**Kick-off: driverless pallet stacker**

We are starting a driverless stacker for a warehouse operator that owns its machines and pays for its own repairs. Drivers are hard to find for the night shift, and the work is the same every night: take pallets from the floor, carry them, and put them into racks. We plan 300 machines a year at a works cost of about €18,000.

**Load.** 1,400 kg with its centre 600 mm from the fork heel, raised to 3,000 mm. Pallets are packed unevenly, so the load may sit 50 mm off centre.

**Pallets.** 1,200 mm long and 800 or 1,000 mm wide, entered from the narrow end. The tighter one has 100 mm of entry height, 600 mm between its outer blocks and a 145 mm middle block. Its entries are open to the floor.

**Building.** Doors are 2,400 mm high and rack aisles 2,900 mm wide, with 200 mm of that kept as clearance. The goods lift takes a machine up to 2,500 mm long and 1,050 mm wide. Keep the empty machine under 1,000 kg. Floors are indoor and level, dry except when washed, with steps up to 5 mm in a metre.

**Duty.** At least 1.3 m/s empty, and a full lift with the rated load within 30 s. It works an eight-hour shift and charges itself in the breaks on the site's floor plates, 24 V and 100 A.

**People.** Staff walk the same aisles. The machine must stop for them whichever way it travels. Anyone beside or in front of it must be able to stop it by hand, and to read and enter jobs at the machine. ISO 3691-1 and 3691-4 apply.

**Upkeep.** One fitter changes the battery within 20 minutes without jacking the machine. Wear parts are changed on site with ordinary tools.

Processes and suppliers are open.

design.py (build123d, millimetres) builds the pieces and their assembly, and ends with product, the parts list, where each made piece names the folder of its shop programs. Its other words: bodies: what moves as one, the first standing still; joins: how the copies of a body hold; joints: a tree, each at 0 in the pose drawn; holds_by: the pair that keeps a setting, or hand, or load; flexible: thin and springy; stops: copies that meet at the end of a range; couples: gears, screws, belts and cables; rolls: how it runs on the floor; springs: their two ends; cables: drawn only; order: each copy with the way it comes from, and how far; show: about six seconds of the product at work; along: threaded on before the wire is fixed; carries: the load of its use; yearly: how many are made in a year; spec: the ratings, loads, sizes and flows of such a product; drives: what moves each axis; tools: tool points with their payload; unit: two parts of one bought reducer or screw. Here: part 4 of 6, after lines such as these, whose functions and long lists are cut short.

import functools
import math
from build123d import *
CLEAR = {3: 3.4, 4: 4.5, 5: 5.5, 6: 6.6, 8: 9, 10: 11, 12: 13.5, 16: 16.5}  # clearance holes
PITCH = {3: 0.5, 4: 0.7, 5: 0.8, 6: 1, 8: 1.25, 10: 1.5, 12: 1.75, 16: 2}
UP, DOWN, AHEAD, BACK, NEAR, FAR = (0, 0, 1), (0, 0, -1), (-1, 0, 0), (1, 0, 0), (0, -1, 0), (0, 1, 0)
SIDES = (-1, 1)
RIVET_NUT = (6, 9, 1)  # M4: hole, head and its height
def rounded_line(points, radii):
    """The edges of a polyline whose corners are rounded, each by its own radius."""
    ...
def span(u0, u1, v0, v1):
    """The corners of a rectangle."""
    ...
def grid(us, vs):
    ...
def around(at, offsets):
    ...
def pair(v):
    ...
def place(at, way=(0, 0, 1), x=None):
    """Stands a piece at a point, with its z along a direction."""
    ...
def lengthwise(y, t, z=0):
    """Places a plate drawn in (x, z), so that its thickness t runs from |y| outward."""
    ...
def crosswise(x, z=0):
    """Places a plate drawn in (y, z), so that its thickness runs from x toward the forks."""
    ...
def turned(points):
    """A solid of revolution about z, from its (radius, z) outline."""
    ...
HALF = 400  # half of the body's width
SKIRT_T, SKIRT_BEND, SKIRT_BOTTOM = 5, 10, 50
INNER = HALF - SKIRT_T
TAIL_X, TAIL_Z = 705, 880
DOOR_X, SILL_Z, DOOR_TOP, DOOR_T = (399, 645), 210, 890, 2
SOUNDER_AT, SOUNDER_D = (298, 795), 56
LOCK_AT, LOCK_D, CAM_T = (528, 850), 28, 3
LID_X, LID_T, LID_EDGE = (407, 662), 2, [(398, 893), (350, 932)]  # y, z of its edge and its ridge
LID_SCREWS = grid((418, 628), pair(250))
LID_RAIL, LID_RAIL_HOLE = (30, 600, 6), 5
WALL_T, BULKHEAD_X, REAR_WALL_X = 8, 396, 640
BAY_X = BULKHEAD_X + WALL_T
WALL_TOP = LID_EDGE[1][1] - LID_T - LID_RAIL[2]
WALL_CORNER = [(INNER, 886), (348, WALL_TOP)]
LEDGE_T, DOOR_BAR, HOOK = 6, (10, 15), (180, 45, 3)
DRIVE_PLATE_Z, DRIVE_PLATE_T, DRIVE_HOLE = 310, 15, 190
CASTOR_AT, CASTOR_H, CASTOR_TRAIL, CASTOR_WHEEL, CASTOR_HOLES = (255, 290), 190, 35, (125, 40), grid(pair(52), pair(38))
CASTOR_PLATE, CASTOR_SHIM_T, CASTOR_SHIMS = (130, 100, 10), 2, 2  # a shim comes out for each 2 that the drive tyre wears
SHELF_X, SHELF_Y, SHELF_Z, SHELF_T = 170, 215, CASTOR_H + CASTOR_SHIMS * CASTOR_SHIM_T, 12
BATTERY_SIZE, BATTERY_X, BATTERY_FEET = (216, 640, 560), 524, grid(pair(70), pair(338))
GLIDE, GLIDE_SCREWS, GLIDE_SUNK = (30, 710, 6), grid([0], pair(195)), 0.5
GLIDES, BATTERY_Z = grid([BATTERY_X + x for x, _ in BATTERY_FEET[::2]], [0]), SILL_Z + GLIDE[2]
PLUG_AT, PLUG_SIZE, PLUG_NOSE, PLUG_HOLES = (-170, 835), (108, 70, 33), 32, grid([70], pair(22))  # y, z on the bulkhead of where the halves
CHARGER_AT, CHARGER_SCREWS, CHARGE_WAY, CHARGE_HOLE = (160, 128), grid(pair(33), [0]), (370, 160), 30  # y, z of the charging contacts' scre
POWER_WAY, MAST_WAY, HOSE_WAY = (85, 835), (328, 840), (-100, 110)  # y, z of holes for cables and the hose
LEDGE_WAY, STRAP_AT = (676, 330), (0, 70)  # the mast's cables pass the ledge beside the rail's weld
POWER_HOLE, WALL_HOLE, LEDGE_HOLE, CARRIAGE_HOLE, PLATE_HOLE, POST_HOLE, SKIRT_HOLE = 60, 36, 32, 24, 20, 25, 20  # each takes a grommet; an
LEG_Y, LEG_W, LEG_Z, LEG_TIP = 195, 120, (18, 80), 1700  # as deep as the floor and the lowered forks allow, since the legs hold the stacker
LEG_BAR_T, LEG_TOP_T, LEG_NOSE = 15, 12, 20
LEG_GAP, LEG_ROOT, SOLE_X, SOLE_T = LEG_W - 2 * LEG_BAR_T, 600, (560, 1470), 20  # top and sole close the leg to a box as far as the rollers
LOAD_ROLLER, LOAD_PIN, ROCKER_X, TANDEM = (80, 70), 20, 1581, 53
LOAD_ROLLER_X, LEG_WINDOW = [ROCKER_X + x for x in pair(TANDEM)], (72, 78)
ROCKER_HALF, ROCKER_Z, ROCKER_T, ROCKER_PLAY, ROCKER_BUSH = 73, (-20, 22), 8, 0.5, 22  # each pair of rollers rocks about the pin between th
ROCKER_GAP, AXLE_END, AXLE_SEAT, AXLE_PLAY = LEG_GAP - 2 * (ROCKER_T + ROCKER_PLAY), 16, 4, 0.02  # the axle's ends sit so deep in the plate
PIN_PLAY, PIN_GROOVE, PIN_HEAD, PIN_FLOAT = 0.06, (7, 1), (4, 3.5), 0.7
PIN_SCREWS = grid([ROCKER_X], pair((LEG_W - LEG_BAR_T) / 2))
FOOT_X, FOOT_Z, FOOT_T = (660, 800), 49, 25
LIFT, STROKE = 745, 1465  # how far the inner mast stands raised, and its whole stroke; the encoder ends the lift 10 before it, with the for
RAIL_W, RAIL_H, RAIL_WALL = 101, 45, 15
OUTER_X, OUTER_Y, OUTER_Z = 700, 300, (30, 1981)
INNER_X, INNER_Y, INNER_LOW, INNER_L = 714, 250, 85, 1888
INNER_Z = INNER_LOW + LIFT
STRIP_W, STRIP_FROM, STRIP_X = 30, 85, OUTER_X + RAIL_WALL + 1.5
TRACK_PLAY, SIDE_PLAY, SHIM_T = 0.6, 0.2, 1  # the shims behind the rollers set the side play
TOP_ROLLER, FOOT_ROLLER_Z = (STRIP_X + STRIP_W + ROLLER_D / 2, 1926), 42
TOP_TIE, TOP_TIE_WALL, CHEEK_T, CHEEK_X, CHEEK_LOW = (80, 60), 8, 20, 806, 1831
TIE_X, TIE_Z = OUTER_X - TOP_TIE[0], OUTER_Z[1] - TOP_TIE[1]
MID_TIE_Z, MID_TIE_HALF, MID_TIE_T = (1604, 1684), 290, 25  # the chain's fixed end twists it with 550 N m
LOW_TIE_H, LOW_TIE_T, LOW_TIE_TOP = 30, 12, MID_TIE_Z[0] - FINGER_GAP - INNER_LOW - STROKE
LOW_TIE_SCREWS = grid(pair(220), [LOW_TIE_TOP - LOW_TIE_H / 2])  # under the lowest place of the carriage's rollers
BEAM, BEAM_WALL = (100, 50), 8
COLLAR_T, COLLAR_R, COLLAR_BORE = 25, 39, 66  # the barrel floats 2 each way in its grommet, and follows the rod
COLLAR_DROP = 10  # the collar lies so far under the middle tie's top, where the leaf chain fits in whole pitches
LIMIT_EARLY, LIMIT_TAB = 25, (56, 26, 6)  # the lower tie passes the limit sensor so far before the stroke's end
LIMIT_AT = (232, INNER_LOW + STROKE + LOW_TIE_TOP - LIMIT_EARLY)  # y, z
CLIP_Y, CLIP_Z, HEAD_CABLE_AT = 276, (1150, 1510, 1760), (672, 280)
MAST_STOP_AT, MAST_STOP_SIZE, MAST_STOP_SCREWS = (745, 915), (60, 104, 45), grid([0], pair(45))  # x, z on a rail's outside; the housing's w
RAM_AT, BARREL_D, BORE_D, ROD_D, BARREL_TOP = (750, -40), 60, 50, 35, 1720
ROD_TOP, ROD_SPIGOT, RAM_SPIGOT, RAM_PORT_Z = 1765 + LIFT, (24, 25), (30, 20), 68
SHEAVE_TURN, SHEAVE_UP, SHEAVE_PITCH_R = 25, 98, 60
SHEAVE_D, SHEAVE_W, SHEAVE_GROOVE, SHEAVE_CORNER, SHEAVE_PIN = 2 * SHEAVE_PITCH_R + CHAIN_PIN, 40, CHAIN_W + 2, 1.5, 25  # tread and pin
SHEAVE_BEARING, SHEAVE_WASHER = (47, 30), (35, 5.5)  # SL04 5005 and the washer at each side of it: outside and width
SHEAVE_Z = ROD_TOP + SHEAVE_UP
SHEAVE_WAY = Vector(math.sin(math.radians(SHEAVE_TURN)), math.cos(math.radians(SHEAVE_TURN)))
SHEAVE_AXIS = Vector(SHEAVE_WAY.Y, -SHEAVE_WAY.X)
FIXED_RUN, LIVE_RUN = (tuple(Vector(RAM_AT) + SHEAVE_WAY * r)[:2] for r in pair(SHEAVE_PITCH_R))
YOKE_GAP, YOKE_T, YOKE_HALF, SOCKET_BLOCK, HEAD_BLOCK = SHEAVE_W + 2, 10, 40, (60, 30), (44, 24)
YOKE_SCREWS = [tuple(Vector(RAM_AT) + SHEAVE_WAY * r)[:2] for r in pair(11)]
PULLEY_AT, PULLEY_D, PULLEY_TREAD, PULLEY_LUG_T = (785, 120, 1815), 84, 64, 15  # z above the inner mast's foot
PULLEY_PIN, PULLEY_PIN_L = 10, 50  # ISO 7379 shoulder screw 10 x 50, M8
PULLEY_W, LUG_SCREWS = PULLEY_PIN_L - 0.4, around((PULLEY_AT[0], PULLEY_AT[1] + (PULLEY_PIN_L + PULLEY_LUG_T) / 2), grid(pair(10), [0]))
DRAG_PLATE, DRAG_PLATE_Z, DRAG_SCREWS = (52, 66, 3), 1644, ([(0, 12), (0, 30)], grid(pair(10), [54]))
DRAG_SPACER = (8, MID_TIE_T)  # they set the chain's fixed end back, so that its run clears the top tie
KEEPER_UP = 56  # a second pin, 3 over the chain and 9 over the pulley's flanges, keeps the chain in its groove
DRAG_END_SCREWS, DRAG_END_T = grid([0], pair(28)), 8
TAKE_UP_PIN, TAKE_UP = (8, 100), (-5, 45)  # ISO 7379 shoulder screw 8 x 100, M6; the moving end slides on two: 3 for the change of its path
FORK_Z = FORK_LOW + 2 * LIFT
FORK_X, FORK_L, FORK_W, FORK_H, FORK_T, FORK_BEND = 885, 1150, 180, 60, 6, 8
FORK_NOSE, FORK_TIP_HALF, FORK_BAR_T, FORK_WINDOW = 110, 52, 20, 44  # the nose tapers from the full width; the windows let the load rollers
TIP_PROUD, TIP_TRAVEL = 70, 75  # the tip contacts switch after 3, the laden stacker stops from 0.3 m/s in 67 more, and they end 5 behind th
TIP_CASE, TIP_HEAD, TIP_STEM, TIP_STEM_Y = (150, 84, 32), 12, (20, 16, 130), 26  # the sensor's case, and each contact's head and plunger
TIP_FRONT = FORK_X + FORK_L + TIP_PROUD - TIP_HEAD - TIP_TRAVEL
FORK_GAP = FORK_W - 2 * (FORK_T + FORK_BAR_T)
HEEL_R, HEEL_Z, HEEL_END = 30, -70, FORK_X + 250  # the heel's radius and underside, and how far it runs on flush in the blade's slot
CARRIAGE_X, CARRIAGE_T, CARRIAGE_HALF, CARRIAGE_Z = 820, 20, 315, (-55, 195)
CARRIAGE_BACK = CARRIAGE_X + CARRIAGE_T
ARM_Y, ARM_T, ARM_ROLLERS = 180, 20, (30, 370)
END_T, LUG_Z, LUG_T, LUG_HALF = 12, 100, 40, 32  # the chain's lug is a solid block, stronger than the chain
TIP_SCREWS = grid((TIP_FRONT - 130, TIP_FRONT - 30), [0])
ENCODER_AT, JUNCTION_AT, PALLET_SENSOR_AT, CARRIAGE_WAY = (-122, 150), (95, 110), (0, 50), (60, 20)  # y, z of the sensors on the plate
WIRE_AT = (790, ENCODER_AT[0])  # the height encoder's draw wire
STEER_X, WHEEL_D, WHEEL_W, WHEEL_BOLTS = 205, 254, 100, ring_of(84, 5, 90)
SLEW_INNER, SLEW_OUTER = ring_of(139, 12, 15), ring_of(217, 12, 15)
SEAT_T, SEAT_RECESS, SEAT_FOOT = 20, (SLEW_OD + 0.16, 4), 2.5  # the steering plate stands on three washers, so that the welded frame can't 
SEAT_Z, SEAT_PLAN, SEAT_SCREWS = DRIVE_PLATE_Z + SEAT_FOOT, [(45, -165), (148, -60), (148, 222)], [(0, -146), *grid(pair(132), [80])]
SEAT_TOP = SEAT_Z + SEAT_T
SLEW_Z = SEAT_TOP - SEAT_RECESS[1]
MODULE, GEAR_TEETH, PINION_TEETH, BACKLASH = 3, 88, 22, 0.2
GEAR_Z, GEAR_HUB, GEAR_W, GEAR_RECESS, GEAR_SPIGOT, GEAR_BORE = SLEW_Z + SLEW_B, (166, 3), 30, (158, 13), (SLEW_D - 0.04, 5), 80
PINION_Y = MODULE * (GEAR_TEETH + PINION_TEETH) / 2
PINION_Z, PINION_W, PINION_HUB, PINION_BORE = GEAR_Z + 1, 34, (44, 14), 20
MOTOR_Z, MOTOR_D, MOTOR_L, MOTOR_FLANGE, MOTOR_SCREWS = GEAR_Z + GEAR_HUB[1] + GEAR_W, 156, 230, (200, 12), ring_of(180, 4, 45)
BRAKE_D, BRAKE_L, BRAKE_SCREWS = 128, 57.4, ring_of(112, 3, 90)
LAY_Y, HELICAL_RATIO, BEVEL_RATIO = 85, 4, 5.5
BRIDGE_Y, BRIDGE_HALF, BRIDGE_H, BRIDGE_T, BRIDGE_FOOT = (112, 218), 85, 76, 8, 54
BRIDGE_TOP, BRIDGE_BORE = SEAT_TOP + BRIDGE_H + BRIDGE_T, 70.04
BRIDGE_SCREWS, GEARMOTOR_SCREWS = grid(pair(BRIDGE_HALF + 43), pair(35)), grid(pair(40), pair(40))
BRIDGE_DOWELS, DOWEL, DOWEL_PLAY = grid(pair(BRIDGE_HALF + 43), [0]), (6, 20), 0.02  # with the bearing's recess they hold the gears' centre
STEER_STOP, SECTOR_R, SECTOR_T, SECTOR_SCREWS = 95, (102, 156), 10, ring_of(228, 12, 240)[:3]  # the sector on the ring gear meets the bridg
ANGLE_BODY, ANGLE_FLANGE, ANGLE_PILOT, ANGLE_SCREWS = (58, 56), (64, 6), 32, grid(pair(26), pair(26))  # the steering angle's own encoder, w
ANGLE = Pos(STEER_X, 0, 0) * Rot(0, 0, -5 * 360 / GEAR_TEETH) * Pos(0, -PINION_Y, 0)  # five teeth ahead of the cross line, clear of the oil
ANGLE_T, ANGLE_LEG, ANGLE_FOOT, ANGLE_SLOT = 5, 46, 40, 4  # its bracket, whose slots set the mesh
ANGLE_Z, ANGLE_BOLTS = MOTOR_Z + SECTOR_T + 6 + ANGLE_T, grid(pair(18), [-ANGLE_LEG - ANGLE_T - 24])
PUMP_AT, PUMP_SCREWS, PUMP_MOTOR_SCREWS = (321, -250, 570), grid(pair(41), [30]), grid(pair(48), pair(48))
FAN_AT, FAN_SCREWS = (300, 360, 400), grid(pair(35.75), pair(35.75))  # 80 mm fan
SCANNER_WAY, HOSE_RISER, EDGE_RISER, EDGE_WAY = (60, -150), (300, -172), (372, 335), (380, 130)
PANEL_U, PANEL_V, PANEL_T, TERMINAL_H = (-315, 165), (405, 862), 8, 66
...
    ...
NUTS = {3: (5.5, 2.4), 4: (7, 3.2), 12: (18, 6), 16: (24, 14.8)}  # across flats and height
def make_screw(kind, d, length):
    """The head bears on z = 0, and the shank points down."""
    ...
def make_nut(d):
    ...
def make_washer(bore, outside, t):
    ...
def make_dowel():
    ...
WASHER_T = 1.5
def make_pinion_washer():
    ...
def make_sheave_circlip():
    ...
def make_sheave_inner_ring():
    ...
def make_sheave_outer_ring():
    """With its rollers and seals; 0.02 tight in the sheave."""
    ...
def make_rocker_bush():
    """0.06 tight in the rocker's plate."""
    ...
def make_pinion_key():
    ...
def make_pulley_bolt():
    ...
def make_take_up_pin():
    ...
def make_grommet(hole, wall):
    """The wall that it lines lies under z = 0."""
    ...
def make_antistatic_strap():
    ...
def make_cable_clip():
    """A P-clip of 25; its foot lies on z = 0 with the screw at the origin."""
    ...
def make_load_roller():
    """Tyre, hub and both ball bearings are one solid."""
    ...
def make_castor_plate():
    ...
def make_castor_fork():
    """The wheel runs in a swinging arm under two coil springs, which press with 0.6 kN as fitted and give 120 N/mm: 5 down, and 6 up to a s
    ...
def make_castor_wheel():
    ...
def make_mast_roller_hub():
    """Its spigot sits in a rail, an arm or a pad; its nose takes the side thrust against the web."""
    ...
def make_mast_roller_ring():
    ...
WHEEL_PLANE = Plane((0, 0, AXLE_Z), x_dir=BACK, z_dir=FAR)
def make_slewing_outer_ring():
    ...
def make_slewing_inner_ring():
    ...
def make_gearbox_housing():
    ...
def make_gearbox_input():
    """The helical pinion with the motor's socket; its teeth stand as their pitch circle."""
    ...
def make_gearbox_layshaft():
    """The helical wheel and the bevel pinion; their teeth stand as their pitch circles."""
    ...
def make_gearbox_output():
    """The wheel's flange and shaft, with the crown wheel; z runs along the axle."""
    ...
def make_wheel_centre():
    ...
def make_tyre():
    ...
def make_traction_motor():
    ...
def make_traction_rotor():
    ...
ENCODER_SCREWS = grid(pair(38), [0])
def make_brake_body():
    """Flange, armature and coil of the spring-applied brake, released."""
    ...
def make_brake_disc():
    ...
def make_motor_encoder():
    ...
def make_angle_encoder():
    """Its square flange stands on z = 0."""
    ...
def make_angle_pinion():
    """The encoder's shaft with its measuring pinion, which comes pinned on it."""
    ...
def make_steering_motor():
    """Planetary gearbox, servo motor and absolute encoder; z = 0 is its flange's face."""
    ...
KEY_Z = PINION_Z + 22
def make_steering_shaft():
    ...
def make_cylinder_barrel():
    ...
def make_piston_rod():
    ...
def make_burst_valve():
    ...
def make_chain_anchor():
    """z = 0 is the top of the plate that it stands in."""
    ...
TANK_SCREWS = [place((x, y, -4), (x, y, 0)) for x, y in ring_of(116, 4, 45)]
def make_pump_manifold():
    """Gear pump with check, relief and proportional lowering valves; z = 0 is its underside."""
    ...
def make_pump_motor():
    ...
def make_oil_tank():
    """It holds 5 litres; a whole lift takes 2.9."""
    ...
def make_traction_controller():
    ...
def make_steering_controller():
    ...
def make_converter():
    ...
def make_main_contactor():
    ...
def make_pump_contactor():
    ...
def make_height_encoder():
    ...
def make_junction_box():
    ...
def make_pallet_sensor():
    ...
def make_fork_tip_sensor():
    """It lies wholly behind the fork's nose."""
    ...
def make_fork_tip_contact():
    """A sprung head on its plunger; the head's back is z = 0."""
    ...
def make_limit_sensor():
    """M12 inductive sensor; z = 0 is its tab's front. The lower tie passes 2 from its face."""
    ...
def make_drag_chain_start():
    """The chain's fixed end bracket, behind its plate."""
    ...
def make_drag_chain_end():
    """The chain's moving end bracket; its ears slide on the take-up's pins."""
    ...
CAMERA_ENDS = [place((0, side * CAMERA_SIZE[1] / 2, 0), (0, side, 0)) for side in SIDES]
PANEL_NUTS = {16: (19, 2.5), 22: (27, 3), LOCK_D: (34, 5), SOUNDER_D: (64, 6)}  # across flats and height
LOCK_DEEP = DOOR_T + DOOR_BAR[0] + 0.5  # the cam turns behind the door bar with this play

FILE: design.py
def make_door_lock():
    with BuildPart() as lock:
        add(turned([(0, 1), (13, 1), (14, 5), (21, 5), (23, 3), (23, 0), (LOCK_D / 2, 0), (LOCK_D / 2, -LOCK_DEEP), (0, -LOCK_DEEP)]))
        with Locations((0, 0, -LOCK_DEEP)):
            Hole(2.5, 8)
    return lock.part


def make_lock_face():
    with BuildPart() as plug:
        add(turned(span(0, 12.5, 1, 3)))
        with Locations((0, 0, 3)):
            Box(2, 10, 3, mode=Mode.SUBTRACT)
    return plug.part


def make_lock_cam():
    with BuildPart() as cam:
        with BuildSketch():
            SlotCenterPoint((0, 14), (0, 28), 20)
            Circle(CLEAR[5] / 2, mode=Mode.SUBTRACT)
        extrude(amount=CAM_T)
    return cam.part


# ---------------------------------------------------------------- Where the pieces stand
def on(frame, points, z=0, way=UP):
    """Places at the points (u, v) of a frame, at its height z."""
    return [frame * place((u, v, z), way) for u, v in points]


def flank(points, y, outward=1):
    """Places at the points (x, z) on both sides, facing out (or in, for -1)."""
    return [place((x, side * y, z), (0, side * outward, 0), BACK) for side in SIDES for x, z in points]


def behind(places, deep):
    return [at * Pos(0, 0, -deep) for at in places]


PLAN, WALL, STEER, MAST, FORKS = Pos(), crosswise(0), Pos(STEER_X, 0, 0), Pos(0, 0, INNER_Z), Pos(0, 0, FORK_Z)
WHEEL, PINION, CONSOLE = STEER * Location(WHEEL_PLANE), STEER * Pos(0, PINION_Y, 0), Location(POD)
PANEL = place((PANEL_X, 0, 0), AHEAD, NEAR)
SHEAVE = place((*RAM_AT, SHEAVE_Z), SHEAVE_AXIS, SHEAVE_WAY)
SOCKET_AT = place((*RAM_AT, ROD_TOP), UP, SHEAVE_WAY)
PULLEY = MAST * place(PULLEY_AT, NEAR, BACK)
DRAG_START = Pos(0, PULLEY_AT[1], DRAG_PLATE_Z) * crosswise(OUTER_X - MID_TIE_T)
TAKE_UP_AT = FORKS * Pos(CARRIAGE_X + CARRIAGE_T / 2, PULLEY_AT[1], CARRIAGE_Z[1])
DRAG_END, DRAG_BRACKET = TAKE_UP_AT * Pos(0, 0, -TAKE_UP[0]), DRAG_START * Pos(0, 0, DRAG_SPACER[1])
DISPLAY, PLUG = place((FRAME_X, 0, DISPLAY_Z), AHEAD, NEAR), WALL * Pos(*PLUG_AT, BAY_X)
FAN = place(FAN_AT, NEAR, BACK)
UNIT_AT = {name: FORKS * (WALL * Pos(y, z, CARRIAGE_BACK) if name == "Pallet sensor" else place((CARRIAGE_X, y, z), AHEAD, NEAR)) for name, ((y, z), _) in CARRIAGE_UNITS.items()}
BRAKE_Z, YOKE_W, COLLAR_Z = MOTOR_Z + MOTOR_L, YOKE_GAP / 2 + YOKE_T, MID_TIE_Z[1] - COLLAR_DROP - COLLAR_T
AXLES, PIVOTS = grid(LOAD_ROLLER_X, [LOAD_ROLLER[0] / 2]), [(ROCKER_X, LOAD_ROLLER[0] / 2)]
ROCKER_SIDES = [Pos(ROCKER_X, leg + y, LOAD_ROLLER[0] / 2) * Rot(90, 0, 0) * Rot(0, turn, 0) for leg in pair(LEG_Y) for y, turn in zip(pair((ROCKER_GAP + ROCKER_T) / 2), (0, 180))]
LIMIT, CHARGER = place((OUTER_X - LIMIT_TAB[2], *LIMIT_AT), AHEAD, NEAR), place((BULKHEAD_X, *CHARGER_AT), AHEAD, NEAR)
CAMERA = Pos(CAMERA_AT[0], 0, CAMERA_AT[1]) * Rot(0, CAMERA_TILT, 0)
CASTORS = grid(CASTOR_AT[:1], pair(CASTOR_AT[1]))
TOP_ROLLERS, FOOT_ROLLERS = flank([TOP_ROLLER], OUTER_Y - RAIL_WALL, -1), flank([(OUTER_X + RAIL_W / 2, INNER_Z + FOOT_ROLLER_Z)], INNER_Y)
ARM_ROLLER_AT = flank(grid([INNER_X + RAIL_W / 2], [FORK_Z + z for z in ARM_ROLLERS]), ARM_Y + ARM_T)
LOCKS, SOUNDERS = flank([LOCK_AT], INNER + DOOR_T), flank([SOUNDER_AT], HALF)
SHOULDER_STOPS, CORNER_LAMPS, AMBER_LAMPS = ([where(side) for side in SIDES] for where in (shoulder_stop_place, corner_lamp_place, amber_lamp_place))
ROLLER_SEATS, CAM_Y = TOP_ROLLERS + FOOT_ROLLERS + ARM_ROLLER_AT, INNER + DOOR_T - LOCK_DEEP - CAM_T
CORNER_SCREWS, AMBER_SCREW_AT = ([at for lamp in lamps for at in on(lamp, holes)] for lamps, holes in ((CORNER_LAMPS, LAMP_SCREWS), (AMBER_LAMPS, AMBER_SCREWS)))
STAY_BOLTS, BACK_BOLTS, BACK_X = mirrored(around((0, STAY_Z), STAY_SCREWS)), grid(pair(POST_Y), BACK_SCREWS), BULKHEAD_X + RIVET_NUT[2]
ANCHORS = [place((*FIXED_RUN, COLLAR_Z + COLLAR_T), UP, SHEAVE_WAY), place((*LIVE_RUN, FORK_Z + LUG_Z + LUG_T), UP, SHEAVE_WAY)]
CABLE_CLIPS = [place((OUTER_X, CLIP_Y, z), AHEAD, FAR) for z in CLIP_Z] + [PANEL * place((*PHASE_CLIP_AT, PHASE_POST[1]), UP, AHEAD)]
GROMMETS = {  # hole, wall, and where each head bears
    "Post grommet": (POST_HOLE, POST[2], [at for way in SIDES for at in flank([(AMBER_X, AMBER_Z)], POST_Y + way * POST[1] / 2, way)]),
    "Wall grommet": (WALL_HOLE, WALL_T, on(WALL, [HOSE_WAY], BAY_X) + on(WALL, [MAST_WAY], REAR_WALL_X, DOWN)),
    "Power grommet": (POWER_HOLE, WALL_T, on(WALL, [POWER_WAY], BAY_X)),
    "Ledge grommet": (LEDGE_HOLE, LEDGE_T, on(PLAN, [LEDGE_WAY], TAIL_Z)),
    "Hose grommet": (WALL_HOLE, DRIVE_PLATE_T, on(PLAN, [HOSE_RISER], DRIVE_PLATE_Z)),
    "Charge grommet": (CHARGE_HOLE, DRIVE_PLATE_T, on(PLAN, [CHARGE_WAY], DRIVE_PLATE_Z)),
    "Collar grommet": (COLLAR_BORE, COLLAR_T, on(PLAN, [RAM_AT], COLLAR_Z + COLLAR_T)),
    "Plate grommet": (PLATE_HOLE, DRIVE_PLATE_T, on(PLAN, [SCANNER_WAY, EDGE_RISER], DRIVE_PLATE_Z)),
    "Shelf grommet": (PLATE_HOLE, SHELF_T, on(PLAN, [EDGE_RISER], SHELF_Z, DOWN)),
    "Skirt grommet": (SKIRT_HOLE, SKIRT_T, [place((EDGE_WAY[0], INNER, EDGE_WAY[1]), NEAR)]),
    "Tie grommet": (POST_HOLE, TOP_TIE_WALL, on(PLAN, [HEAD_CABLE_AT], OUTER_Z[1]) + on(PLAN, [HEAD_CABLE_AT], TIE_Z, DOWN)),
    "Carriage grommet": (CARRIAGE_HOLE, CARRIAGE_T, on(FORKS * WALL, [CARRIAGE_WAY], CARRIAGE_X, DOWN)),
}

PLACES = {
    "Castor shelf": [Pos(0, 0, SHELF_Z + SHELF_T / 2) * Rot(turn, 0, 0) for turn in (180, 0)],
    "Castor shim": [at for k in range(CASTOR_SHIMS) for at in on(PLAN, CASTORS, CASTOR_H + k * CASTOR_SHIM_T)],
    "Battery glide": on(PLAN, GLIDES, SILL_Z),
    "Steering plate washer": on(STEER, SEAT_SCREWS, DRIVE_PLATE_Z),
    "Bridge dowel": on(PINION, BRIDGE_DOWELS, SEAT_TOP + BRIDGE_T - DOWEL[1]),
    "Door bar": on(PLAN, grid([(BAY_X + REAR_WALL_X) / 2], pair(INNER - DOOR_BAR[0] / 2)), WALL_CORNER[0][1] - DOOR_BAR[1] / 2),
    "Lid rail": [Pos(LID_SCREWS[0][0] - LID_RAIL_HOLE, 0, WALL_TOP), Pos(LID_SCREWS[-1][0] + LID_RAIL_HOLE, 0, WALL_TOP) * Rot(0, 0, 180)],
    "Door": [lengthwise(side * INNER, DOOR_T) for side in SIDES],
    "Door hook": [Pos(sum(DOOR_X) / 2, 0, SILL_Z + 7) * lengthwise(side * (INNER - HOOK[2]), HOOK[2]) for side in SIDES],
    "Leg bar": [lengthwise(side * y, LEG_BAR_T) for side in SIDES for y in (LEG_Y - LEG_W / 2, LEG_Y + LEG_W / 2 - LEG_BAR_T)],
    "Leg top": on(PLAN, grid([0], pair(LEG_Y)), LEG_Z[1] - LEG_TOP_T),
    "Leg sole": on(PLAN, grid([sum(SOLE_X) / 2], pair(LEG_Y)), LEG_Z[0]),
    "Leg nose": on(PLAN, grid([LEG_TIP - LEG_NOSE / 2], pair(LEG_Y)), LEG_Z[1] - LEG_TOP_T - LEG_NOSE / 2),
    "Load roller": flank(AXLES, LEG_Y),
    "Roller axle": flank(AXLES, LEG_Y),
    "Roller pin": flank(PIVOTS, LEG_Y),
    "Rocker plate": ROCKER_SIDES,
    "Rocker bush": ROCKER_SIDES,
    "Mast web": [lengthwise(side * (OUTER_Y - RAIL_WALL), WALL_T) for side in SIDES],
    "Mast cheek": [lengthwise(side * OUTER_Y, CHEEK_T) for side in SIDES],
    "Head lug": [Pos(HEAD_SIDE_SCREW[0], 0, 0) * Rot(0, 0, turn) for turn in (180, 0)],
    "Camera bracket": [Pos(CAMERA_AT[0], 0, HEAD_Z + HEAD_FLOOR_T) * Rot(0, 0, turn) for turn in (180, 0)],
    "Guide strip": [MAST * place((STRIP_X + STRIP_W / 2, side * INNER_Y, STRIP_FROM), (0, -side, 0), UP) for side in SIDES],
    "Yoke plate": on(SHEAVE, [(0, 0)], -YOKE_W) + on(SHEAVE, [(0, 0)], YOKE_GAP / 2),
    "Sheave washer": [at for z in (-SHEAVE_BEARING[1] / 2 - SHEAVE_WASHER[1], SHEAVE_BEARING[1] / 2) for at in on(SHEAVE, [(0, 0)], z)],
    "Carriage end": [lengthwise(side * (CARRIAGE_HALF - END_T), END_T, FORK_Z) for side in SIDES],
    "Pulley bolt": on(PULLEY, grid([0], (0, KEEPER_UP)), -PULLEY_PIN_L / 2),
    "Drag chain spacer": on(DRAG_START, DRAG_SCREWS[1]),
    "Take-up pin": on(TAKE_UP_AT, DRAG_END_SCREWS),
    "Take-up spring": on(DRAG_END, DRAG_END_SCREWS, DRAG_END_T),
    "Fork blade": on(FORKS, grid([0], pair(LEG_Y))),
    "Fork cheek": [FORKS * Pos(0, y, 0) * fork_cheek_place(side) for y in pair(LEG_Y) for side in SIDES],
    "Fork bar": [lengthwise(side * y, FORK_BAR_T, FORK_Z) for side in SIDES for y in (LEG_Y - FORK_W / 2 + FORK_T, LEG_Y + FORK_W / 2 - FORK_T - FORK_BAR_T)],
    "Fork tip sensor": on(FORKS, grid([0], pair(LEG_Y))),
    "Fork tip contact": [FORKS * place((TIP_FRONT + TIP_TRAVEL, leg + y, -FORK_T - TIP_CASE[2] / 2), BACK, FAR) for leg in pair(LEG_Y) for y in pair(TIP_STEM_Y)],
    "Roller shim": ROLLER_SEATS,
    "Mast roller hub": behind(ROLLER_SEATS, -SHIM_T),
    "Mast roller ring": behind(ROLLER_SEATS, -SHIM_T),
    "Chain anchor": ANCHORS,
    "Anchor nut": [at * Pos(0, 0, z) * Rot(0, 0, 30) for at, grip in zip(ANCHORS, (COLLAR_T, LUG_T)) for z in (0, -grip - NUTS[16][1])],
    "Castor plate": on(PLAN, CASTORS),
    "Castor fork": on(PLAN, CASTORS),
    "Castor wheel": flank([(CASTOR_AT[0] + CASTOR_TRAIL, CASTOR_WHEEL[0] / 2)], CASTOR_AT[1]),
    "Cover stay": [Pos(0, 0, STAY_Z) * Rot(turn, 0, 0) for turn in (180, 0)],
    "Stay nut": on(WALL, STAY_BOLTS, BULKHEAD_X - STAY_T, DOWN),
    "Stop lug": [Pos(SHOULDER_STOP[0], 0, 0) * Rot(0, 0, turn) for turn in (180, 0)],
    "Rivet nut": on(WALL, BACK_BOLTS, BULKHEAD_X),
    "Head nut": [at * Rot(180, 0, 0) for at in head_screw_places(HEAD_WALL + LIDAR_BRACKET_T)],
    "Bumper nut": flank(TAB_SCREWS, INNER, -1),
    "Screen post": on(PLAN, grid([BULKHEAD_X], pair(POST_Y))),
    "Bumper tab": [lengthwise(side * (HALF + BUMPER_GAP), BUMPER_T) for side in SIDES],
    "Bumper washer": flank(TAB_SCREWS, HALF),
    "Edge clip": edge_clip_places(),
    "Cable clip": CABLE_CLIPS,
    "Board post": on(PANEL, around(BOARD_AT, BOARD_HOLES)),
    "Signal plug": on(PANEL, [p for name, sockets in SOCKETS.items() for p in around(MODULES[name], sockets.values())], SOCKET_H - SOCKET_THREAD),
    "Corner lamp": CORNER_LAMPS,
    "Amber lamp": AMBER_LAMPS,
    "Corner lamp nut": behind(CORNER_SCREWS, COVER_WALL + NUTS[3][1]),
    "Amber lamp nut": behind(AMBER_SCREW_AT, FRAME_WALL + 0.2 + NUTS[3][1]),
    "Shoulder stop": SHOULDER_STOPS,
    "Shoulder stop head": SHOULDER_STOPS,
    "Mast stop": flank([MAST_STOP_AT], OUTER_Y),
    "Mast stop head": flank([MAST_STOP_AT], OUTER_Y),
    "Selector": on(CONSOLE, SELECTORS, POD_T),
    "Small button": on(CONSOLE, BUTTONS, POD_T),
    "Switch nut": on(CONSOLE, BIG_SWITCHES, -DECK_WALL - PANEL_NUTS[22][1]),
    "Button nut": on(CONSOLE, BUTTONS, -DECK_WALL - PANEL_NUTS[16][1]),
    "Shoulder stop nut": behind(SHOULDER_STOPS, SHOULDER_WALL + STOP_LUG_T + PANEL_NUTS[16][1]),
    "Switch plate nut": on(CONSOLE, POD_SCREWS, -DECK_WALL - NUTS[4][1]),
    "Sounder": SOUNDERS,
    "Sounder nut": behind(SOUNDERS, SKIRT_T + PANEL_NUTS[SOUNDER_D][1]),
    "Door lock": LOCKS,
    "Lock face": LOCKS,
    "Lock nut": behind(LOCKS, DOOR_T + PANEL_NUTS[LOCK_D][1]),
    "Lock cam": [lengthwise(side * CAM_Y, CAM_T) * Pos(*LOCK_AT) for side in SIDES],
    "Shoulder insert": on(WALL, mirrored(SHOULDER_SCREWS), BULKHEAD_X),
    "Guard insert": guard_screw_places(0),
}
CAP, DOME, FLUSH, GRUB = "ISO4762", "ISO7380", "ISO10642", "ISO4026"
SCREWS = {  # standard, diameter, length, and where each head bears; threads in metal are set with medium threadlocker
    "Pin set screw": (GRUB, 6, 16, [at for leg in PLACES["Leg top"] for at in on(Pos(0, leg.position.Y, 0), PIN_SCREWS, (LOAD_ROLLER[0] + LOAD_PIN) / 2 - PIN_GROOVE[1] + 16)]),
    "Axle screw": (FLUSH, 5, 12, [at * place((0, 0, end * (ROCKER_GAP / 2 + ROCKER_T)), (0, 0, end)) for at in PLACES["Roller axle"] for end in SIDES]),
    "Castor screw": (CAP, 10, 20, on(PLAN, [p for at in CASTORS for p in around(at, CASTOR_HOLES)], CASTOR_H - 5, DOWN)),
    "Steering plate screw": (CAP, 12, 35, on(STEER, SEAT_SCREWS, SEAT_TOP)),
    "Sector screw": (CAP, 8, 25, on(STEER, SECTOR_SCREWS, MOTOR_Z + SECTOR_T)),
    "Bearing screw": (CAP, 8, 30, on(STEER, SLEW_OUTER, GEAR_Z - 8.6)),
    "Gear screw": (CAP, 8, 60, on(STEER, SLEW_INNER, MOTOR_Z - GEAR_RECESS[1])),
    "Motor screw": (CAP, 8, 25, on(STEER, MOTOR_SCREWS, MOTOR_Z + MOTOR_FLANGE[1])),
    "Brake screw": (CAP, 6, 70, on(STEER, BRAKE_SCREWS, BRAKE_Z + BRAKE_L)),
    "Encoder screw": (CAP, 4, 10, on(STEER, ENCODER_SCREWS, BRAKE_Z + BRAKE_L + 2)),
    "Wheel bolt": (CAP, 12, 30, on(WHEEL, WHEEL_BOLTS, 18, DOWN)),
    "Bridge screw": (CAP, 8, 20, on(PINION, BRIDGE_SCREWS, SEAT_TOP + BRIDGE_T)),
    "Gearmotor screw": (CAP, 8, 20, on(PINION, GEARMOTOR_SCREWS, BRIDGE_TOP + 10)),
    "Angle bracket screw": (CAP, 6, 16, on(ANGLE, ANGLE_BOLTS, DRIVE_PLATE_Z + ANGLE_T)),
    "Angle encoder screw": (CAP, 4, 12, on(ANGLE, ANGLE_SCREWS, ANGLE_Z + ANGLE_FLANGE[1])),
    "Pinion set screw": (GRUB, 6, 10, [PINION * place((0, PINION_BORE / 2 + 9.99, PINION_Z + PINION_W + PINION_HUB[1] / 2), FAR)]),
    "Pinion screw": (CAP, 6, 16, on(PINION, [(0, 0)], PINION_Z - WASHER_T, DOWN)),
    "Yoke set screw": (GRUB, 6, 25, [at * place(((SHEAVE_PIN - PIN_PLAY) / 2 + 25, 0, YOKE_T / 2), BACK) for at in PLACES["Yoke plate"]]),
    "Rod set screw": (GRUB, 8, 16, [SOCKET_AT * place((ROD_SPIGOT[0] / 2 + 15.95, 0, SOCKET_BLOCK[1] / 2), BACK)]),
    "Foot set screw": (GRUB, 8, 16, [place((RAM_AT[0] + RAM_SPIGOT[0] / 2 + 16, RAM_AT[1], FOOT_Z - RAM_SPIGOT[1] / 2), BACK)]),
    "Pump screw": (CAP, 10, 25, on(WALL, around(PUMP_AT[1:], PUMP_SCREWS), BAY_X)),
    "Pump motor screw": (CAP, 6, 16, on(Pos(*PUMP_AT), PUMP_MOTOR_SCREWS, 68)),
    "Tank screw": (CAP, 4, 10, [Pos(*PUMP_AT) * at for at in TANK_SCREWS]),
    "Panel screw": (CAP, 6, 16, on(PANEL, PANEL_SCREWS)),
    "Unit screw": (CAP, 5, 10, on(PANEL, [p for name, unit in MODULES.items() for p in around(unit, module_screws(name))], 4)),
    "Board screw": (CAP, 3, 6, on(PANEL, around(BOARD_AT, BOARD_HOLES), BOARD_POST + BOARD_SIZE[2])),
    "Bearer screw": (CAP, 6, 12, on(WALL, BEARER_SCREWS, BULKHEAD_X - BEARER_T, DOWN)),
    "Post screw": (CAP, 8, 12, on(WALL, grid(pair(POST_Y), POST_BOLTS), BULKHEAD_X - POST[2], DOWN)),
    "Stay screw": (CAP, 6, 16, on(WALL, STAY_BOLTS, BAY_X)),
    "Shoulder screw": (CAP, 5, 16, on(WALL, mirrored(SHOULDER_SCREWS), BAY_X)),
    "Guard screw": (CAP, 5, 12, guard_screw_places(SKIRT_T)),
    "Deck screw": (DOME, 5, 8, on(PLAN, DECK_SCREWS, DECK_Z[1])),
    "Switch plate screw": (DOME, 4, 10, on(CONSOLE, POD_SCREWS, POD_T)),
    "Display screw": (CAP, 4, 10, on(WALL, DISPLAY_SCREWS, FRAME_X + FRAME_WALL + SCREEN_PLATE_T)),
    "Screen back screw": (DOME, 4, 12, on(WALL, BACK_BOLTS, BACK_X + BACK_T)),
    "Corner lamp screw": (CAP, 3, 10, behind(CORNER_SCREWS, -4)),
    "Amber lamp screw": (CAP, 3, 10, behind(AMBER_SCREW_AT, -4)),
    "Lid screw": (DOME, 5, 8, on(PLAN, LID_SCREWS, LID_EDGE[1][1])),
    "Battery screw": (CAP, 8, 20, on(PLAN, around((BATTERY_X, 0), BATTERY_FEET), BATTERY_Z + 6)),
    "Glide screw": (FLUSH, 5, 12, [at for glide in PLACES["Battery glide"] for at in on(glide, GLIDE_SCREWS, GLIDE[2] - GLIDE_SUNK)]),
    "Plug screw": (CAP, 6, 40, on(PLUG, PLUG_HOLES, PLUG_SIZE[2])),
    "Charging screw": (CAP, 6, 12, on(CHARGER, CHARGER_SCREWS, 5)),
    "Bumper screw": (DOME, 8, 20, flank(TAB_SCREWS, HALF + BUMPER_GAP + BUMPER_T)),
    "Edge clip screw": (DOME, 4, 8, behind(edge_clip_places(), -EDGE_CLIP[2])),
    "Scanner screw": (CAP, 3, 16, on(PLAN, SCANNER_SCREWS, GUARD_Z[0] + 5, DOWN)),
    "Top roller screw": (CAP, 16, 40, flank([TOP_ROLLER], OUTER_Y)),
    "Foot roller screw": (FLUSH, 16, 40, [at * Pos(0, 0, -RAIL_WALL) * Rot(180, 0, 0) for at in FOOT_ROLLERS]),
    "Arm roller screw": (FLUSH, 16, 40, [at * Pos(0, 0, -ARM_T) * Rot(180, 0, 0) for at in ARM_ROLLER_AT]),
    "Lower tie screw": (FLUSH, 10, 25, on(MAST * WALL, LOW_TIE_SCREWS, INNER_X - LOW_TIE_T, DOWN)),
    "Yoke screw": (CAP, 8, 25, on(MAST, YOKE_SCREWS, INNER_L + BEAM_WALL)),
    "Pulley lug screw": (CAP, 5, 16, on(MAST, LUG_SCREWS, INNER_L + BEAM_WALL)),
    "Drag plate screw": (CAP, 5, 12, on(DRAG_START, DRAG_SCREWS[0], -DRAG_PLATE[2], DOWN)),
    "Drag start screw": (CAP, 4, 40, on(DRAG_START, DRAG_SCREWS[1], -DRAG_PLATE[2], DOWN)),
    "Carriage unit screw": (CAP, 5, 12, [at for name, unit in UNIT_AT.items() for at in on(unit, ears(name), 3)]),
    "Wire screw": (CAP, 5, 10, on(PLAN, [WIRE_AT], FOOT_Z)),
    "Mast stop screw": (CAP, 5, 10, [p for at in PLACES["Mast stop"] for p in on(at, MAST_STOP_SCREWS, 3)]),
    "Strap screw": (CAP, 6, 10, on(WALL, [STRAP_AT], BAY_X + 2)),
    "Fork tip screw": (FLUSH, 5, 16, [at for blade in PLACES["Fork blade"] for at in on(blade, TIP_SCREWS)]),
    "Lidar bracket screw": (CAP, 8, 12, on(PLAN, LIDAR_BOLTS, OUTER_Z[1] + LIDAR_BRACKET_T)),
    "Lidar screw": (CAP, 5, 10, on(PLAN, around((LIDAR_X, 0), LIDAR_SCREWS), LIDAR_Z - LIDAR_BRACKET_T, DOWN)),
    "Head floor screw": (CAP, 5, 10, on(WALL, HEAD_FLOOR_SCREWS, TIE_X - HEAD_FLOOR_T, DOWN)),
    "Head screw": (DOME, 5, 10, head_screw_places(0)),
    "Head side screw": (DOME, 4, 8, head_side_places()),
    "Camera screw": (CAP, 4, 10, behind([CAMERA * at for at in CAMERA_ENDS], -CAMERA_BRACKET[2])),
    "Camera bracket screw": (DOME, 4, 6, on(PLAN, CAMERA_SCREWS, HEAD_Z, DOWN)),

    "Cable clip screw": (CAP, 5, 10, behind(CABLE_CLIPS, -1)),
    "Fan screw": (CAP, 4, 30, on(FAN, FAN_SCREWS, 25)),
    "Cam screw": (CAP, 5, 8, flank([LOCK_AT], CAM_Y, -1)),
}
PLACES.update({name: entry[-1] for name, entry in (SCREWS | GROMMETS).items()})


def placed(name, piece):
    return [at * piece for at in PLACES[name]]


def screws(name):
    return placed(name, make_screw(*SCREWS[name][:3]))


def grommets(name):
    return placed(name, make_grommet(*GROMMETS[name][:2]))


# ---------------------------------------------------------------- What the pieces are, and how they go together
def xyz(point):
    return [round(v, 3) for v in Vector(point)]


def copies(*names):
    """The copies of these pieces; a name that ends in a number is one copy."""
    return [c for name in names for c in ([name] if name[-1].isdigit() else [f"{name}-{k + 1}" for k in range(len(PLACES.get(name, [PLAN])))])]


def made(material, finish, *names):
    return {name: {"folder": name.lower().replace(" ", "_").replace("-", "_"), "material": material, "finish": finish} for name in names}


def bought(what, parts):
    """A unit as sold: each of its parts with material, finish, grams and threads."""
    return {name: {"bought": what, "material": material, "finish": finish, "grams": grams, **({"threads": sum(threads, [])} if threads else {})} for name, (material, finish, grams, *threads) in parts.items()}


def thread(male, d, places, deep, pitch=None):
    return [{"male": male, "d": d, "pitch": pitch or PITCH[d], "from": xyz(at.position), "to": xyz((at * Pos(0, 0, -deep)).position)} for at in places]


def tapped(d, points, z, deep, way=UP, pitch=None):
    return thread(False, d, on(PLAN, points, z, way), deep, pitch)


def barrel_thread(d, deep, pitch):
    return thread(True, d, [PLAN], deep, pitch)


def nut_thread(d, pitch):
    return tapped(d, [(0, 0)], 0, PANEL_NUTS[d][1], DOWN, pitch)


def panel_units(units):
    """The bought units of the panel, each with the threads of its sockets."""
    sockets = lambda name: [thread(True, 12, on(PLAN, SOCKETS[name].values(), SOCKET_H), SOCKET_THREAD, 1)] if name in SOCKETS else []
    return {name: bought(what, {name: (*made_of, *sockets(name))})[name] for name, (what, *made_of) in units.items()}


def joined(how, pairs):
    """Joins each copy of a piece to the next piece's only copy, or to its copy of the same side."""
    joins = []
    for first, *others in pairs:
        for other in others:
            a, b = sorted((copies(first), copies(other)), key=len)
            joins += [[c, a[k * len(a) // len(b)], how] for k, c in enumerate(b)]
    return joins


def hinge(name, parent, at, axis, **more):
    return {"name": name, "type": "hinge", "on": parent, "moves": name, "at": xyz(at.position), "axis": xyz(axis), **more}


def axis_of(at):
    return Plane(at).z_dir


def put(names, *moves):
    """One step: the pieces, and their way from their place outward."""
    names = [c for name in ([names] if isinstance(names, str) else names) for c in ([name] if name[0] == "@" else copies(name))]
    if len(moves) == 2 and not isinstance(moves[1], (tuple, Vector)):
        return [{"put": names, "from": xyz(moves[0]), "travel": moves[1]}]
    return [{"put": names, "path": [xyz(move) for move in moves]} if moves else {"put": names}]


def along(names, travel=None, numbers=None):
    """Each copy goes in against its own axis (along it, if the travel is negative); those that point the same way go in together."""
    names = [names] if isinstance(names, str) else names
    travel, ways = travel or SCREWS[names[0]][2] + 5, {}
    for k, at in enumerate(PLACES[names[0]], 1):
        if not numbers or k in numbers:
            ways.setdefault(tuple(xyz(axis_of(at) * math.copysign(1, travel))), []).extend(f"{name}-{k}" for name in names)
    return [step for way, group in ways.items() for step in put(group, way, abs(travel))]


def group(name, *steps):
    return [{"group": name, "steps": sum(steps, [])}]


def cable(d, finish, corners, bodies=("frame",), bend=None):
    """A cable through corners that are bent at a little over three diameters; its points share the bodies in turn."""
    edges = rounded_line(corners, [bend or 3.2 * d] * len(corners))
    points = [(edge @ 0, edge % 0) for edge in edges] + [(edges[-1] @ 1, edges[-1] % 1)]
    return {"d": d, "finish": finish, "through": [[bodies[k * len(bodies) // len(points)], xyz(p), xyz(way)] for k, (p, way) in enumerate(points)]}


def steered(d, finish, fixed, turning):
    """A lead to the steered unit. Its fixed corners end over the steering axis, and the others, given from that axis, turn with the unit: so it needs the same length at every angle."""
    return cable(d, finish, [*fixed, *[(STEER_X + x, y, z) for x, y, z in turning]], ["frame"] * (2 * len(fixed) - 2) + ["steer"] * (2 * len(turning)))


TIP_X, TAIL_OF_PLUG = PANEL_X - TERMINAL_H, PANEL_X - SOCKET_H + SOCKET_THREAD - PLUG_L
LUG_X, WIRE_X, LOOM_X = TIP_X - 6.5, TIP_X - 2, 292  # where heavy cables and light wires lie on the studs, and where the signal leads run
CLIP_EYE = Pos(22, 0, 13.5)  # the middle of a cable clip, from its screw
PHASE_X, PHASE_Y, _ = (CABLE_CLIPS[-1] * CLIP_EYE).position  # where the motor's cables are held


def on_panel(unit, at, x):
    return x, -MODULES[unit][0] - at[0], MODULES[unit][1] + at[1]


def lug(unit, k, x=LUG_X):
    """A cable's lug on a stud of a unit, or the point in front of the stud at x."""
    return on_panel(unit, MODULES[unit][4][k], x)


def plug(unit, name, x=LOOM_X):
    """The last two corners of a lead that ends in its plug."""
    return [on_panel(unit, SOCKETS[unit][name], at) for at in (x, TAIL_OF_PLUG)]


def link(start, end, *corners, d=4):
    """A lead from one socket of the panel to another, round these corners (y, z)."""
    return cable(d, GREY, [*plug(*start)[::-1], *[(LOOM_X, y, z) for y, z in corners], *plug(*end)])


def loom(unit, name, switches):
    """The wires of the console's switches, from (places, depth) pairs, gather in one lead with one plug."""
    start, tail = plug(unit, name, 270)
    wires = [cable(2, GREY, [*out_of(CONSOLE * Pos(*at, POD_T), deep, deep + 14), (215, -at[0], 835), (245, *start[1:]), start]) for places, deep in switches for at in places]
    return [*wires, cable(6, GREY, [start, tail])]


def board_plug(name, x, offset=0):
    y, z = -BOARD_AT[0] - BOARD_PLUGS[name][0] + offset, BOARD_AT[1] + BOARD_PLUGS[name][1]
    return [(x, y, z), (PANEL_X - BOARD_POST - BOARD_SIZE[2], y, z)]


def out_of(at, *depths):
    """Points behind a fitting, on its axis."""
    return [tuple((at * Pos(0, 0, -deep)).position) for deep in depths]


def mast_run(dx, dy, way_y, way_z):
    """From the panel through the battery bay to the mast's first clip; each cable has its own place in the bundle."""
    y, clip = LEDGE_WAY[1] + dy, (CABLE_CLIPS[0] * CLIP_EYE).position
    return [(284, way_y, way_z), (450, way_y, way_z), (560, y, MAST_WAY[1] - dx), (LEDGE_WAY[0] + dx, y, MAST_WAY[1] - dx), (LEDGE_WAY[0] + dx, y, 960), (clip.X + dx, clip.Y + dy, 1060)]


def fork_run(side):
    """In the corner between the blade and the inner heel, beside the leg's top; then on top of the fork bar, where the leg can't pinch it, to the tip sensor."""
    shelf = LEG_Y - FORK_GAP / 2 - 7
    return [(x, side * y, z) for x, y, z in ((800, 135, -9), (HEEL_END + 5, 135, -9), (HEEL_END + 45, shelf, -11), (LEG_TIP + 160, shelf, -11), (LEG_TIP + 215, 135, -20), (LEG_TIP + 215, LEG_Y - TIP_CASE[1] / 2, -20))]


def over_wheel(centre, across, radius, start, end, bodies, d, finish):
    """A chain that rises from its start, runs over a wheel of the inner mast and falls to its end."""
    centre, across, up = Vector(centre), Vector(across), Vector(UP)
    turn = [["lift", xyz(centre + (up * math.sin(a) - across * math.cos(a)) * radius), xyz(up * math.cos(a) + across * math.sin(a))] for a in (math.pi * k / 4 for k in range(5))]
    return {"d": d, "finish": finish, "through": [*([bodies[0], xyz(p), UP] for p in start), *turn, [bodies[1], xyz(end), DOWN]]}


STEEL, DARK, WHITE, BLACK = "mild steel S235", "#252b34 paint", "#f2f2ee plastic", "black plastic"
MAST_PAINT, RED, GREY, ALLOY = "#181b21 paint", "red rubber", "grey rubber", "aluminium 6061-T6"
LEAD, STRONG = "black rubber", "structural steel S355"
ROLLER_BODIES = [(f"mast roller {k + 1}", parent) for k, parent in enumerate(["frame"] * 2 + ["lift"] * 2 + ["carriage"] * 4)]
LIFT_RANGE = [-LIFT, STROKE - LIFT]
RATIO, DRAG_PITCH_R = GEAR_TEETH / PINION_TEETH, PULLEY_TREAD / 2 + 8.5
TRACTION, STEERING, CONVERTER, MAIN, PUMP, FUSE, BRANCH, COMPUTER, SAFETY = MODULES
HEAVY = 13  # 50 mm2
ROCKERS = [f"rocker {k}" for k in (1, 2)]
TIP_CONTACTS = [f"fork tip contact {k}" for k in (1, 2, 3, 4)]


if __name__ == "__main__":
    assembly = Compound(children=[
        PLAN * make_skirt(),  # Skirt-1
        crosswise(BULKHEAD_X) * make_bulkhead(),  # Bulkhead-1
        crosswise(REAR_WALL_X) * make_rear_wall(),  # Rear wall-1
        Pos(0, 0, SILL_Z - WALL_T) * make_battery_floor(),  # Battery floor-1
        Pos(0, 0, TAIL_Z - LEDGE_T) * make_ledge(),  # Ledge-1
        Pos(0, 0, DRIVE_PLATE_Z - DRIVE_PLATE_T) * make_drive_plate(),  # Drive plate-1
        *placed("Castor shelf", make_castor_shelf()),  # Castor shelf
        *placed("Castor shim", make_castor_shim()),  # Castor shim
        *placed("Door bar", make_door_bar()),  # Door bar
        *placed("Lid rail", make_lid_rail()),  # Lid rail
        *placed("Stop lug", make_stop_lug()),  # Stop lug
        lengthwise(FAN_AT[1], SKIRT_T) * make_fan_bracket(),  # Fan bracket-1
        *placed("Leg bar", make_leg_bar()),  # Leg bar
        *placed("Leg top", make_leg_top()),  # Leg top
        *placed("Leg sole", make_leg_sole()),  # Leg sole
        *placed("Leg nose", make_leg_nose()),  # Leg nose
        Pos(0, 0, FOOT_Z - FOOT_T) * make_foot_plate(),  # Foot plate-1
        PLAN * make_far_outer_rail(),  # Far outer rail-1
        PLAN * make_near_outer_rail(),  # Near outer rail-1
        *placed("Mast web", make_mast_web()),  # Mast web
        *placed("Mast cheek", make_mast_cheek()),  # Mast cheek
        lengthwise(OUTER_Y - RAIL_WALL, RAIL_WALL) * make_far_roller_pad(),  # Far roller pad-1
        lengthwise(RAIL_WALL - OUTER_Y, RAIL_WALL) * make_near_roller_pad(),  # Near roller pad-1
        LIMIT * make_sensor_tab(),  # Sensor tab-1
        *placed("Head lug", make_head_lug()),  # Head lug
        PLAN * make_top_tie(),  # Top tie-1
        crosswise(OUTER_X - MID_TIE_T) * make_middle_tie(),  # Middle tie-1
        Pos(0, 0, COLLAR_Z) * make_cylinder_collar(),  # Cylinder collar-1
        *placed("Load roller", make_load_roller()),  # Load roller
        *placed("Roller pin", make_roller_pin()),  # Roller pin
        *placed("Rocker plate", make_rocker_plate()),  # Rocker plate
        *placed("Rocker bush", make_rocker_bush()),  # Rocker bush
        *placed("Roller axle", make_roller_axle()),  # Roller axle
        Pos(BAY_X, STRAP_AT[0], 0) * make_antistatic_strap(),  # Antistatic strap-1
        *placed("Castor plate", make_castor_plate()),  # Castor plate
        *placed("Castor fork", make_castor_fork()),  # Castor fork
        *placed("Castor wheel", make_castor_wheel()),  # Castor wheel
        STEER * make_gearbox_housing(),  # Gearbox housing-1
        STEER * make_gearbox_input(),  # Gearbox input-1
        STEER * Pos(0, LAY_Y, 0) * make_gearbox_layshaft(),  # Gearbox layshaft-1
        WHEEL * make_gearbox_output(),  # Gearbox output-1
        WHEEL * make_wheel_centre(),  # Wheel centre-1
        WHEEL * make_tyre(),  # Tyre-1
        *placed("Steering plate washer", make_washer(13, 24, SEAT_FOOT)),  # Steering plate washer
        STEER * Pos(0, 0, SEAT_Z) * make_steering_plate(),  # Steering plate-1
        *placed("Bridge dowel", make_dowel()),  # Bridge dowel
        STEER * Pos(0, 0, SLEW_Z) * make_slewing_outer_ring(),  # Slewing outer ring-1
        STEER * Pos(0, 0, SLEW_Z) * make_slewing_inner_ring(),  # Slewing inner ring-1
        STEER * Pos(0, 0, GEAR_Z) * make_ring_gear(),  # Ring gear-1
        STEER * Pos(0, 0, MOTOR_Z) * make_stop_sector(),  # Stop sector-1
        STEER * Pos(0, 0, MOTOR_Z) * make_traction_motor(),  # Traction motor-1
        STEER * Pos(0, 0, MOTOR_Z) * make_traction_rotor(),  # Traction rotor-1
        STEER * Pos(0, 0, BRAKE_Z) * make_brake_body(),  # Brake body-1
        STEER * Pos(0, 0, BRAKE_Z) * make_brake_disc(),  # Brake disc-1
        STEER * Pos(0, 0, BRAKE_Z + BRAKE_L) * make_motor_encoder(),  # Motor encoder-1
        PINION * Pos(0, 0, SEAT_TOP) * make_steering_bridge(),  # Steering bridge-1
        PINION * Pos(0, 0, BRIDGE_TOP) * make_steering_motor(),  # Steering motor-1
        PINION * Pos(0, 0, BRIDGE_TOP) * make_steering_shaft(),  # Steering shaft-1
        PINION * Pos(PINION_BORE / 2 - 3.5, 0, KEY_Z) * make_pinion_key(),  # Pinion key-1
        PINION * Pos(0, 0, PINION_Z) * make_pinion(),  # Pinion-1
        PINION * Pos(0, 0, PINION_Z - WASHER_T) * make_pinion_washer(),  # Pinion washer-1
        ANGLE * make_angle_bracket(),  # Angle bracket-1
        ANGLE * Pos(0, 0, ANGLE_Z) * make_angle_encoder(),  # Angle encoder-1
        ANGLE * Pos(0, 0, ANGLE_Z) * make_angle_pinion(),  # Angle pinion-1
        Pos(*RAM_AT) * make_cylinder_barrel(),  # Cylinder barrel-1
        Pos(*RAM_AT) * make_piston_rod(),  # Piston rod-1
        place((RAM_AT[0] - BARREL_D / 2, RAM_AT[1], RAM_PORT_Z), AHEAD, FAR) * make_burst_valve(),  # Burst valve-1
        Pos(*PUMP_AT) * make_pump_manifold(),  # Pump manifold-1
        Pos(*PUMP_AT) * make_pump_motor(),  # Pump motor-1
        Pos(*PUMP_AT) * make_oil_tank(),  # Oil tank-1
        MAST * make_far_inner_rail(),  # Far inner rail-1
        MAST * make_near_inner_rail(),  # Near inner rail-1
        *placed("Guide strip", make_guide_strip()),  # Guide strip
        MAST * Pos(INNER_X, 0, INNER_L) * make_head_beam(),  # Head beam-1
        MAST * crosswise(INNER_X - LOW_TIE_T) * make_lower_tie(),  # Lower tie-1
        PULLEY * Pos(0, 0, -PULLEY_PIN_L / 2 - PULLEY_LUG_T) * make_pulley_lug(),  # Pulley lug-1
        PULLEY * make_pulley(),  # Pulley-1
        *placed("Pulley bolt", make_pulley_bolt()),  # Pulley bolt
        SOCKET_AT * make_rod_socket(),  # Rod socket-1
        *placed("Yoke plate", make_yoke_plate()),  # Yoke plate
        SOCKET_AT * Pos(0, 0, SHEAVE_UP + YOKE_TOP) * make_yoke_block(),  # Yoke block-1
        SHEAVE * make_sheave(),  # Sheave-1
        SHEAVE * make_sheave_outer_ring(),  # Sheave outer ring-1
        SHEAVE * make_sheave_inner_ring(),  # Sheave inner ring-1
        *placed("Sheave washer", make_sheave_washer()),  # Sheave washer
        SHEAVE * Pos(0, 0, YOKE_W) * make_sheave_pin(),  # Sheave pin-1
        SHEAVE * Pos(0, 0, YOKE_W - PIN_GRIP - 1.25) * make_sheave_circlip(),  # Sheave circlip-1
        *placed("Roller shim", make_roller_shim()),  # Roller shim
        *placed("Mast roller hub", make_mast_roller_hub()),  # Mast roller hub
        *placed("Mast roller ring", make_mast_roller_ring()),  # Mast roller ring
        crosswise(CARRIAGE_X, FORK_Z) * make_carriage_plate(),  # Carriage plate-1
        lengthwise(ARM_Y, ARM_T, FORK_Z) * make_far_roller_arm(),  # Far roller arm-1
        lengthwise(-ARM_Y, ARM_T, FORK_Z) * make_near_roller_arm(),  # Near roller arm-1
        *placed("Carriage end", make_carriage_end()),  # Carriage end
        FORKS * Pos(0, 0, LUG_Z) * make_anchor_lug(),  # Anchor lug-1
        *placed("Fork blade", make_fork_blade()),  # Fork blade
        *placed("Fork bar", make_fork_bar()),  # Fork bar
        *placed("Fork cheek", make_fork_cheek()),  # Fork cheek
        *placed("Chain anchor", make_chain_anchor()),  # Chain anchor
        *placed("Anchor nut", make_nut(16)),  # Anchor nut
        UNIT_AT["Height encoder"] * make_height_encoder(),  # Height encoder-1
        UNIT_AT["Junction box"] * make_junction_box(),  # Junction box-1
        UNIT_AT["Pallet sensor"] * make_pallet_sensor(),  # Pallet sensor-1
        *placed("Fork tip sensor", make_fork_tip_sensor()),  # Fork tip sensor
        *placed("Fork tip contact", make_fork_tip_contact()),  # Fork tip contact
        LIMIT * make_limit_sensor(),  # Limit sensor-1
        LIMIT * make_nut(12),  # Sensor nut-1
        DRAG_START * Pos(0, 0, -DRAG_PLATE[2]) * make_drag_chain_plate(),  # Drag chain plate-1
        *placed("Drag chain spacer", make_washer(4.3, *DRAG_SPACER)),  # Drag chain spacer
        DRAG_BRACKET * make_drag_chain_start(),  # Drag chain start-1
        DRAG_END * make_drag_chain_end(),  # Drag chain end-1
        *placed("Take-up pin", make_take_up_pin()),  # Take-up pin
        *placed("Take-up spring", make_take_up_spring()),  # Take-up spring
        *placed("Cable clip", make_cable_clip()),  # Cable clip
        PANEL * Pos(0, 0, -PANEL_T) * make_electrical_panel(),  # Electrical panel-1
        PANEL * Pos(*MODULES["Traction controller"][:2]) * make_traction_controller(),  # Traction controller-1
        PANEL * Pos(*MODULES["Steering controller"][:2]) * make_steering_controller(),  # Steering controller-1
        PANEL * Pos(*MODULES["Converter"][:2]) * make_converter(),  # Converter-1
        PANEL * Pos(*MODULES["Main contactor"][:2]) * make_main_contactor(),  # Main contactor-1
        PANEL * Pos(*MODULES["Pump contactor"][:2]) * make_pump_contactor(),  # Pump contactor-1
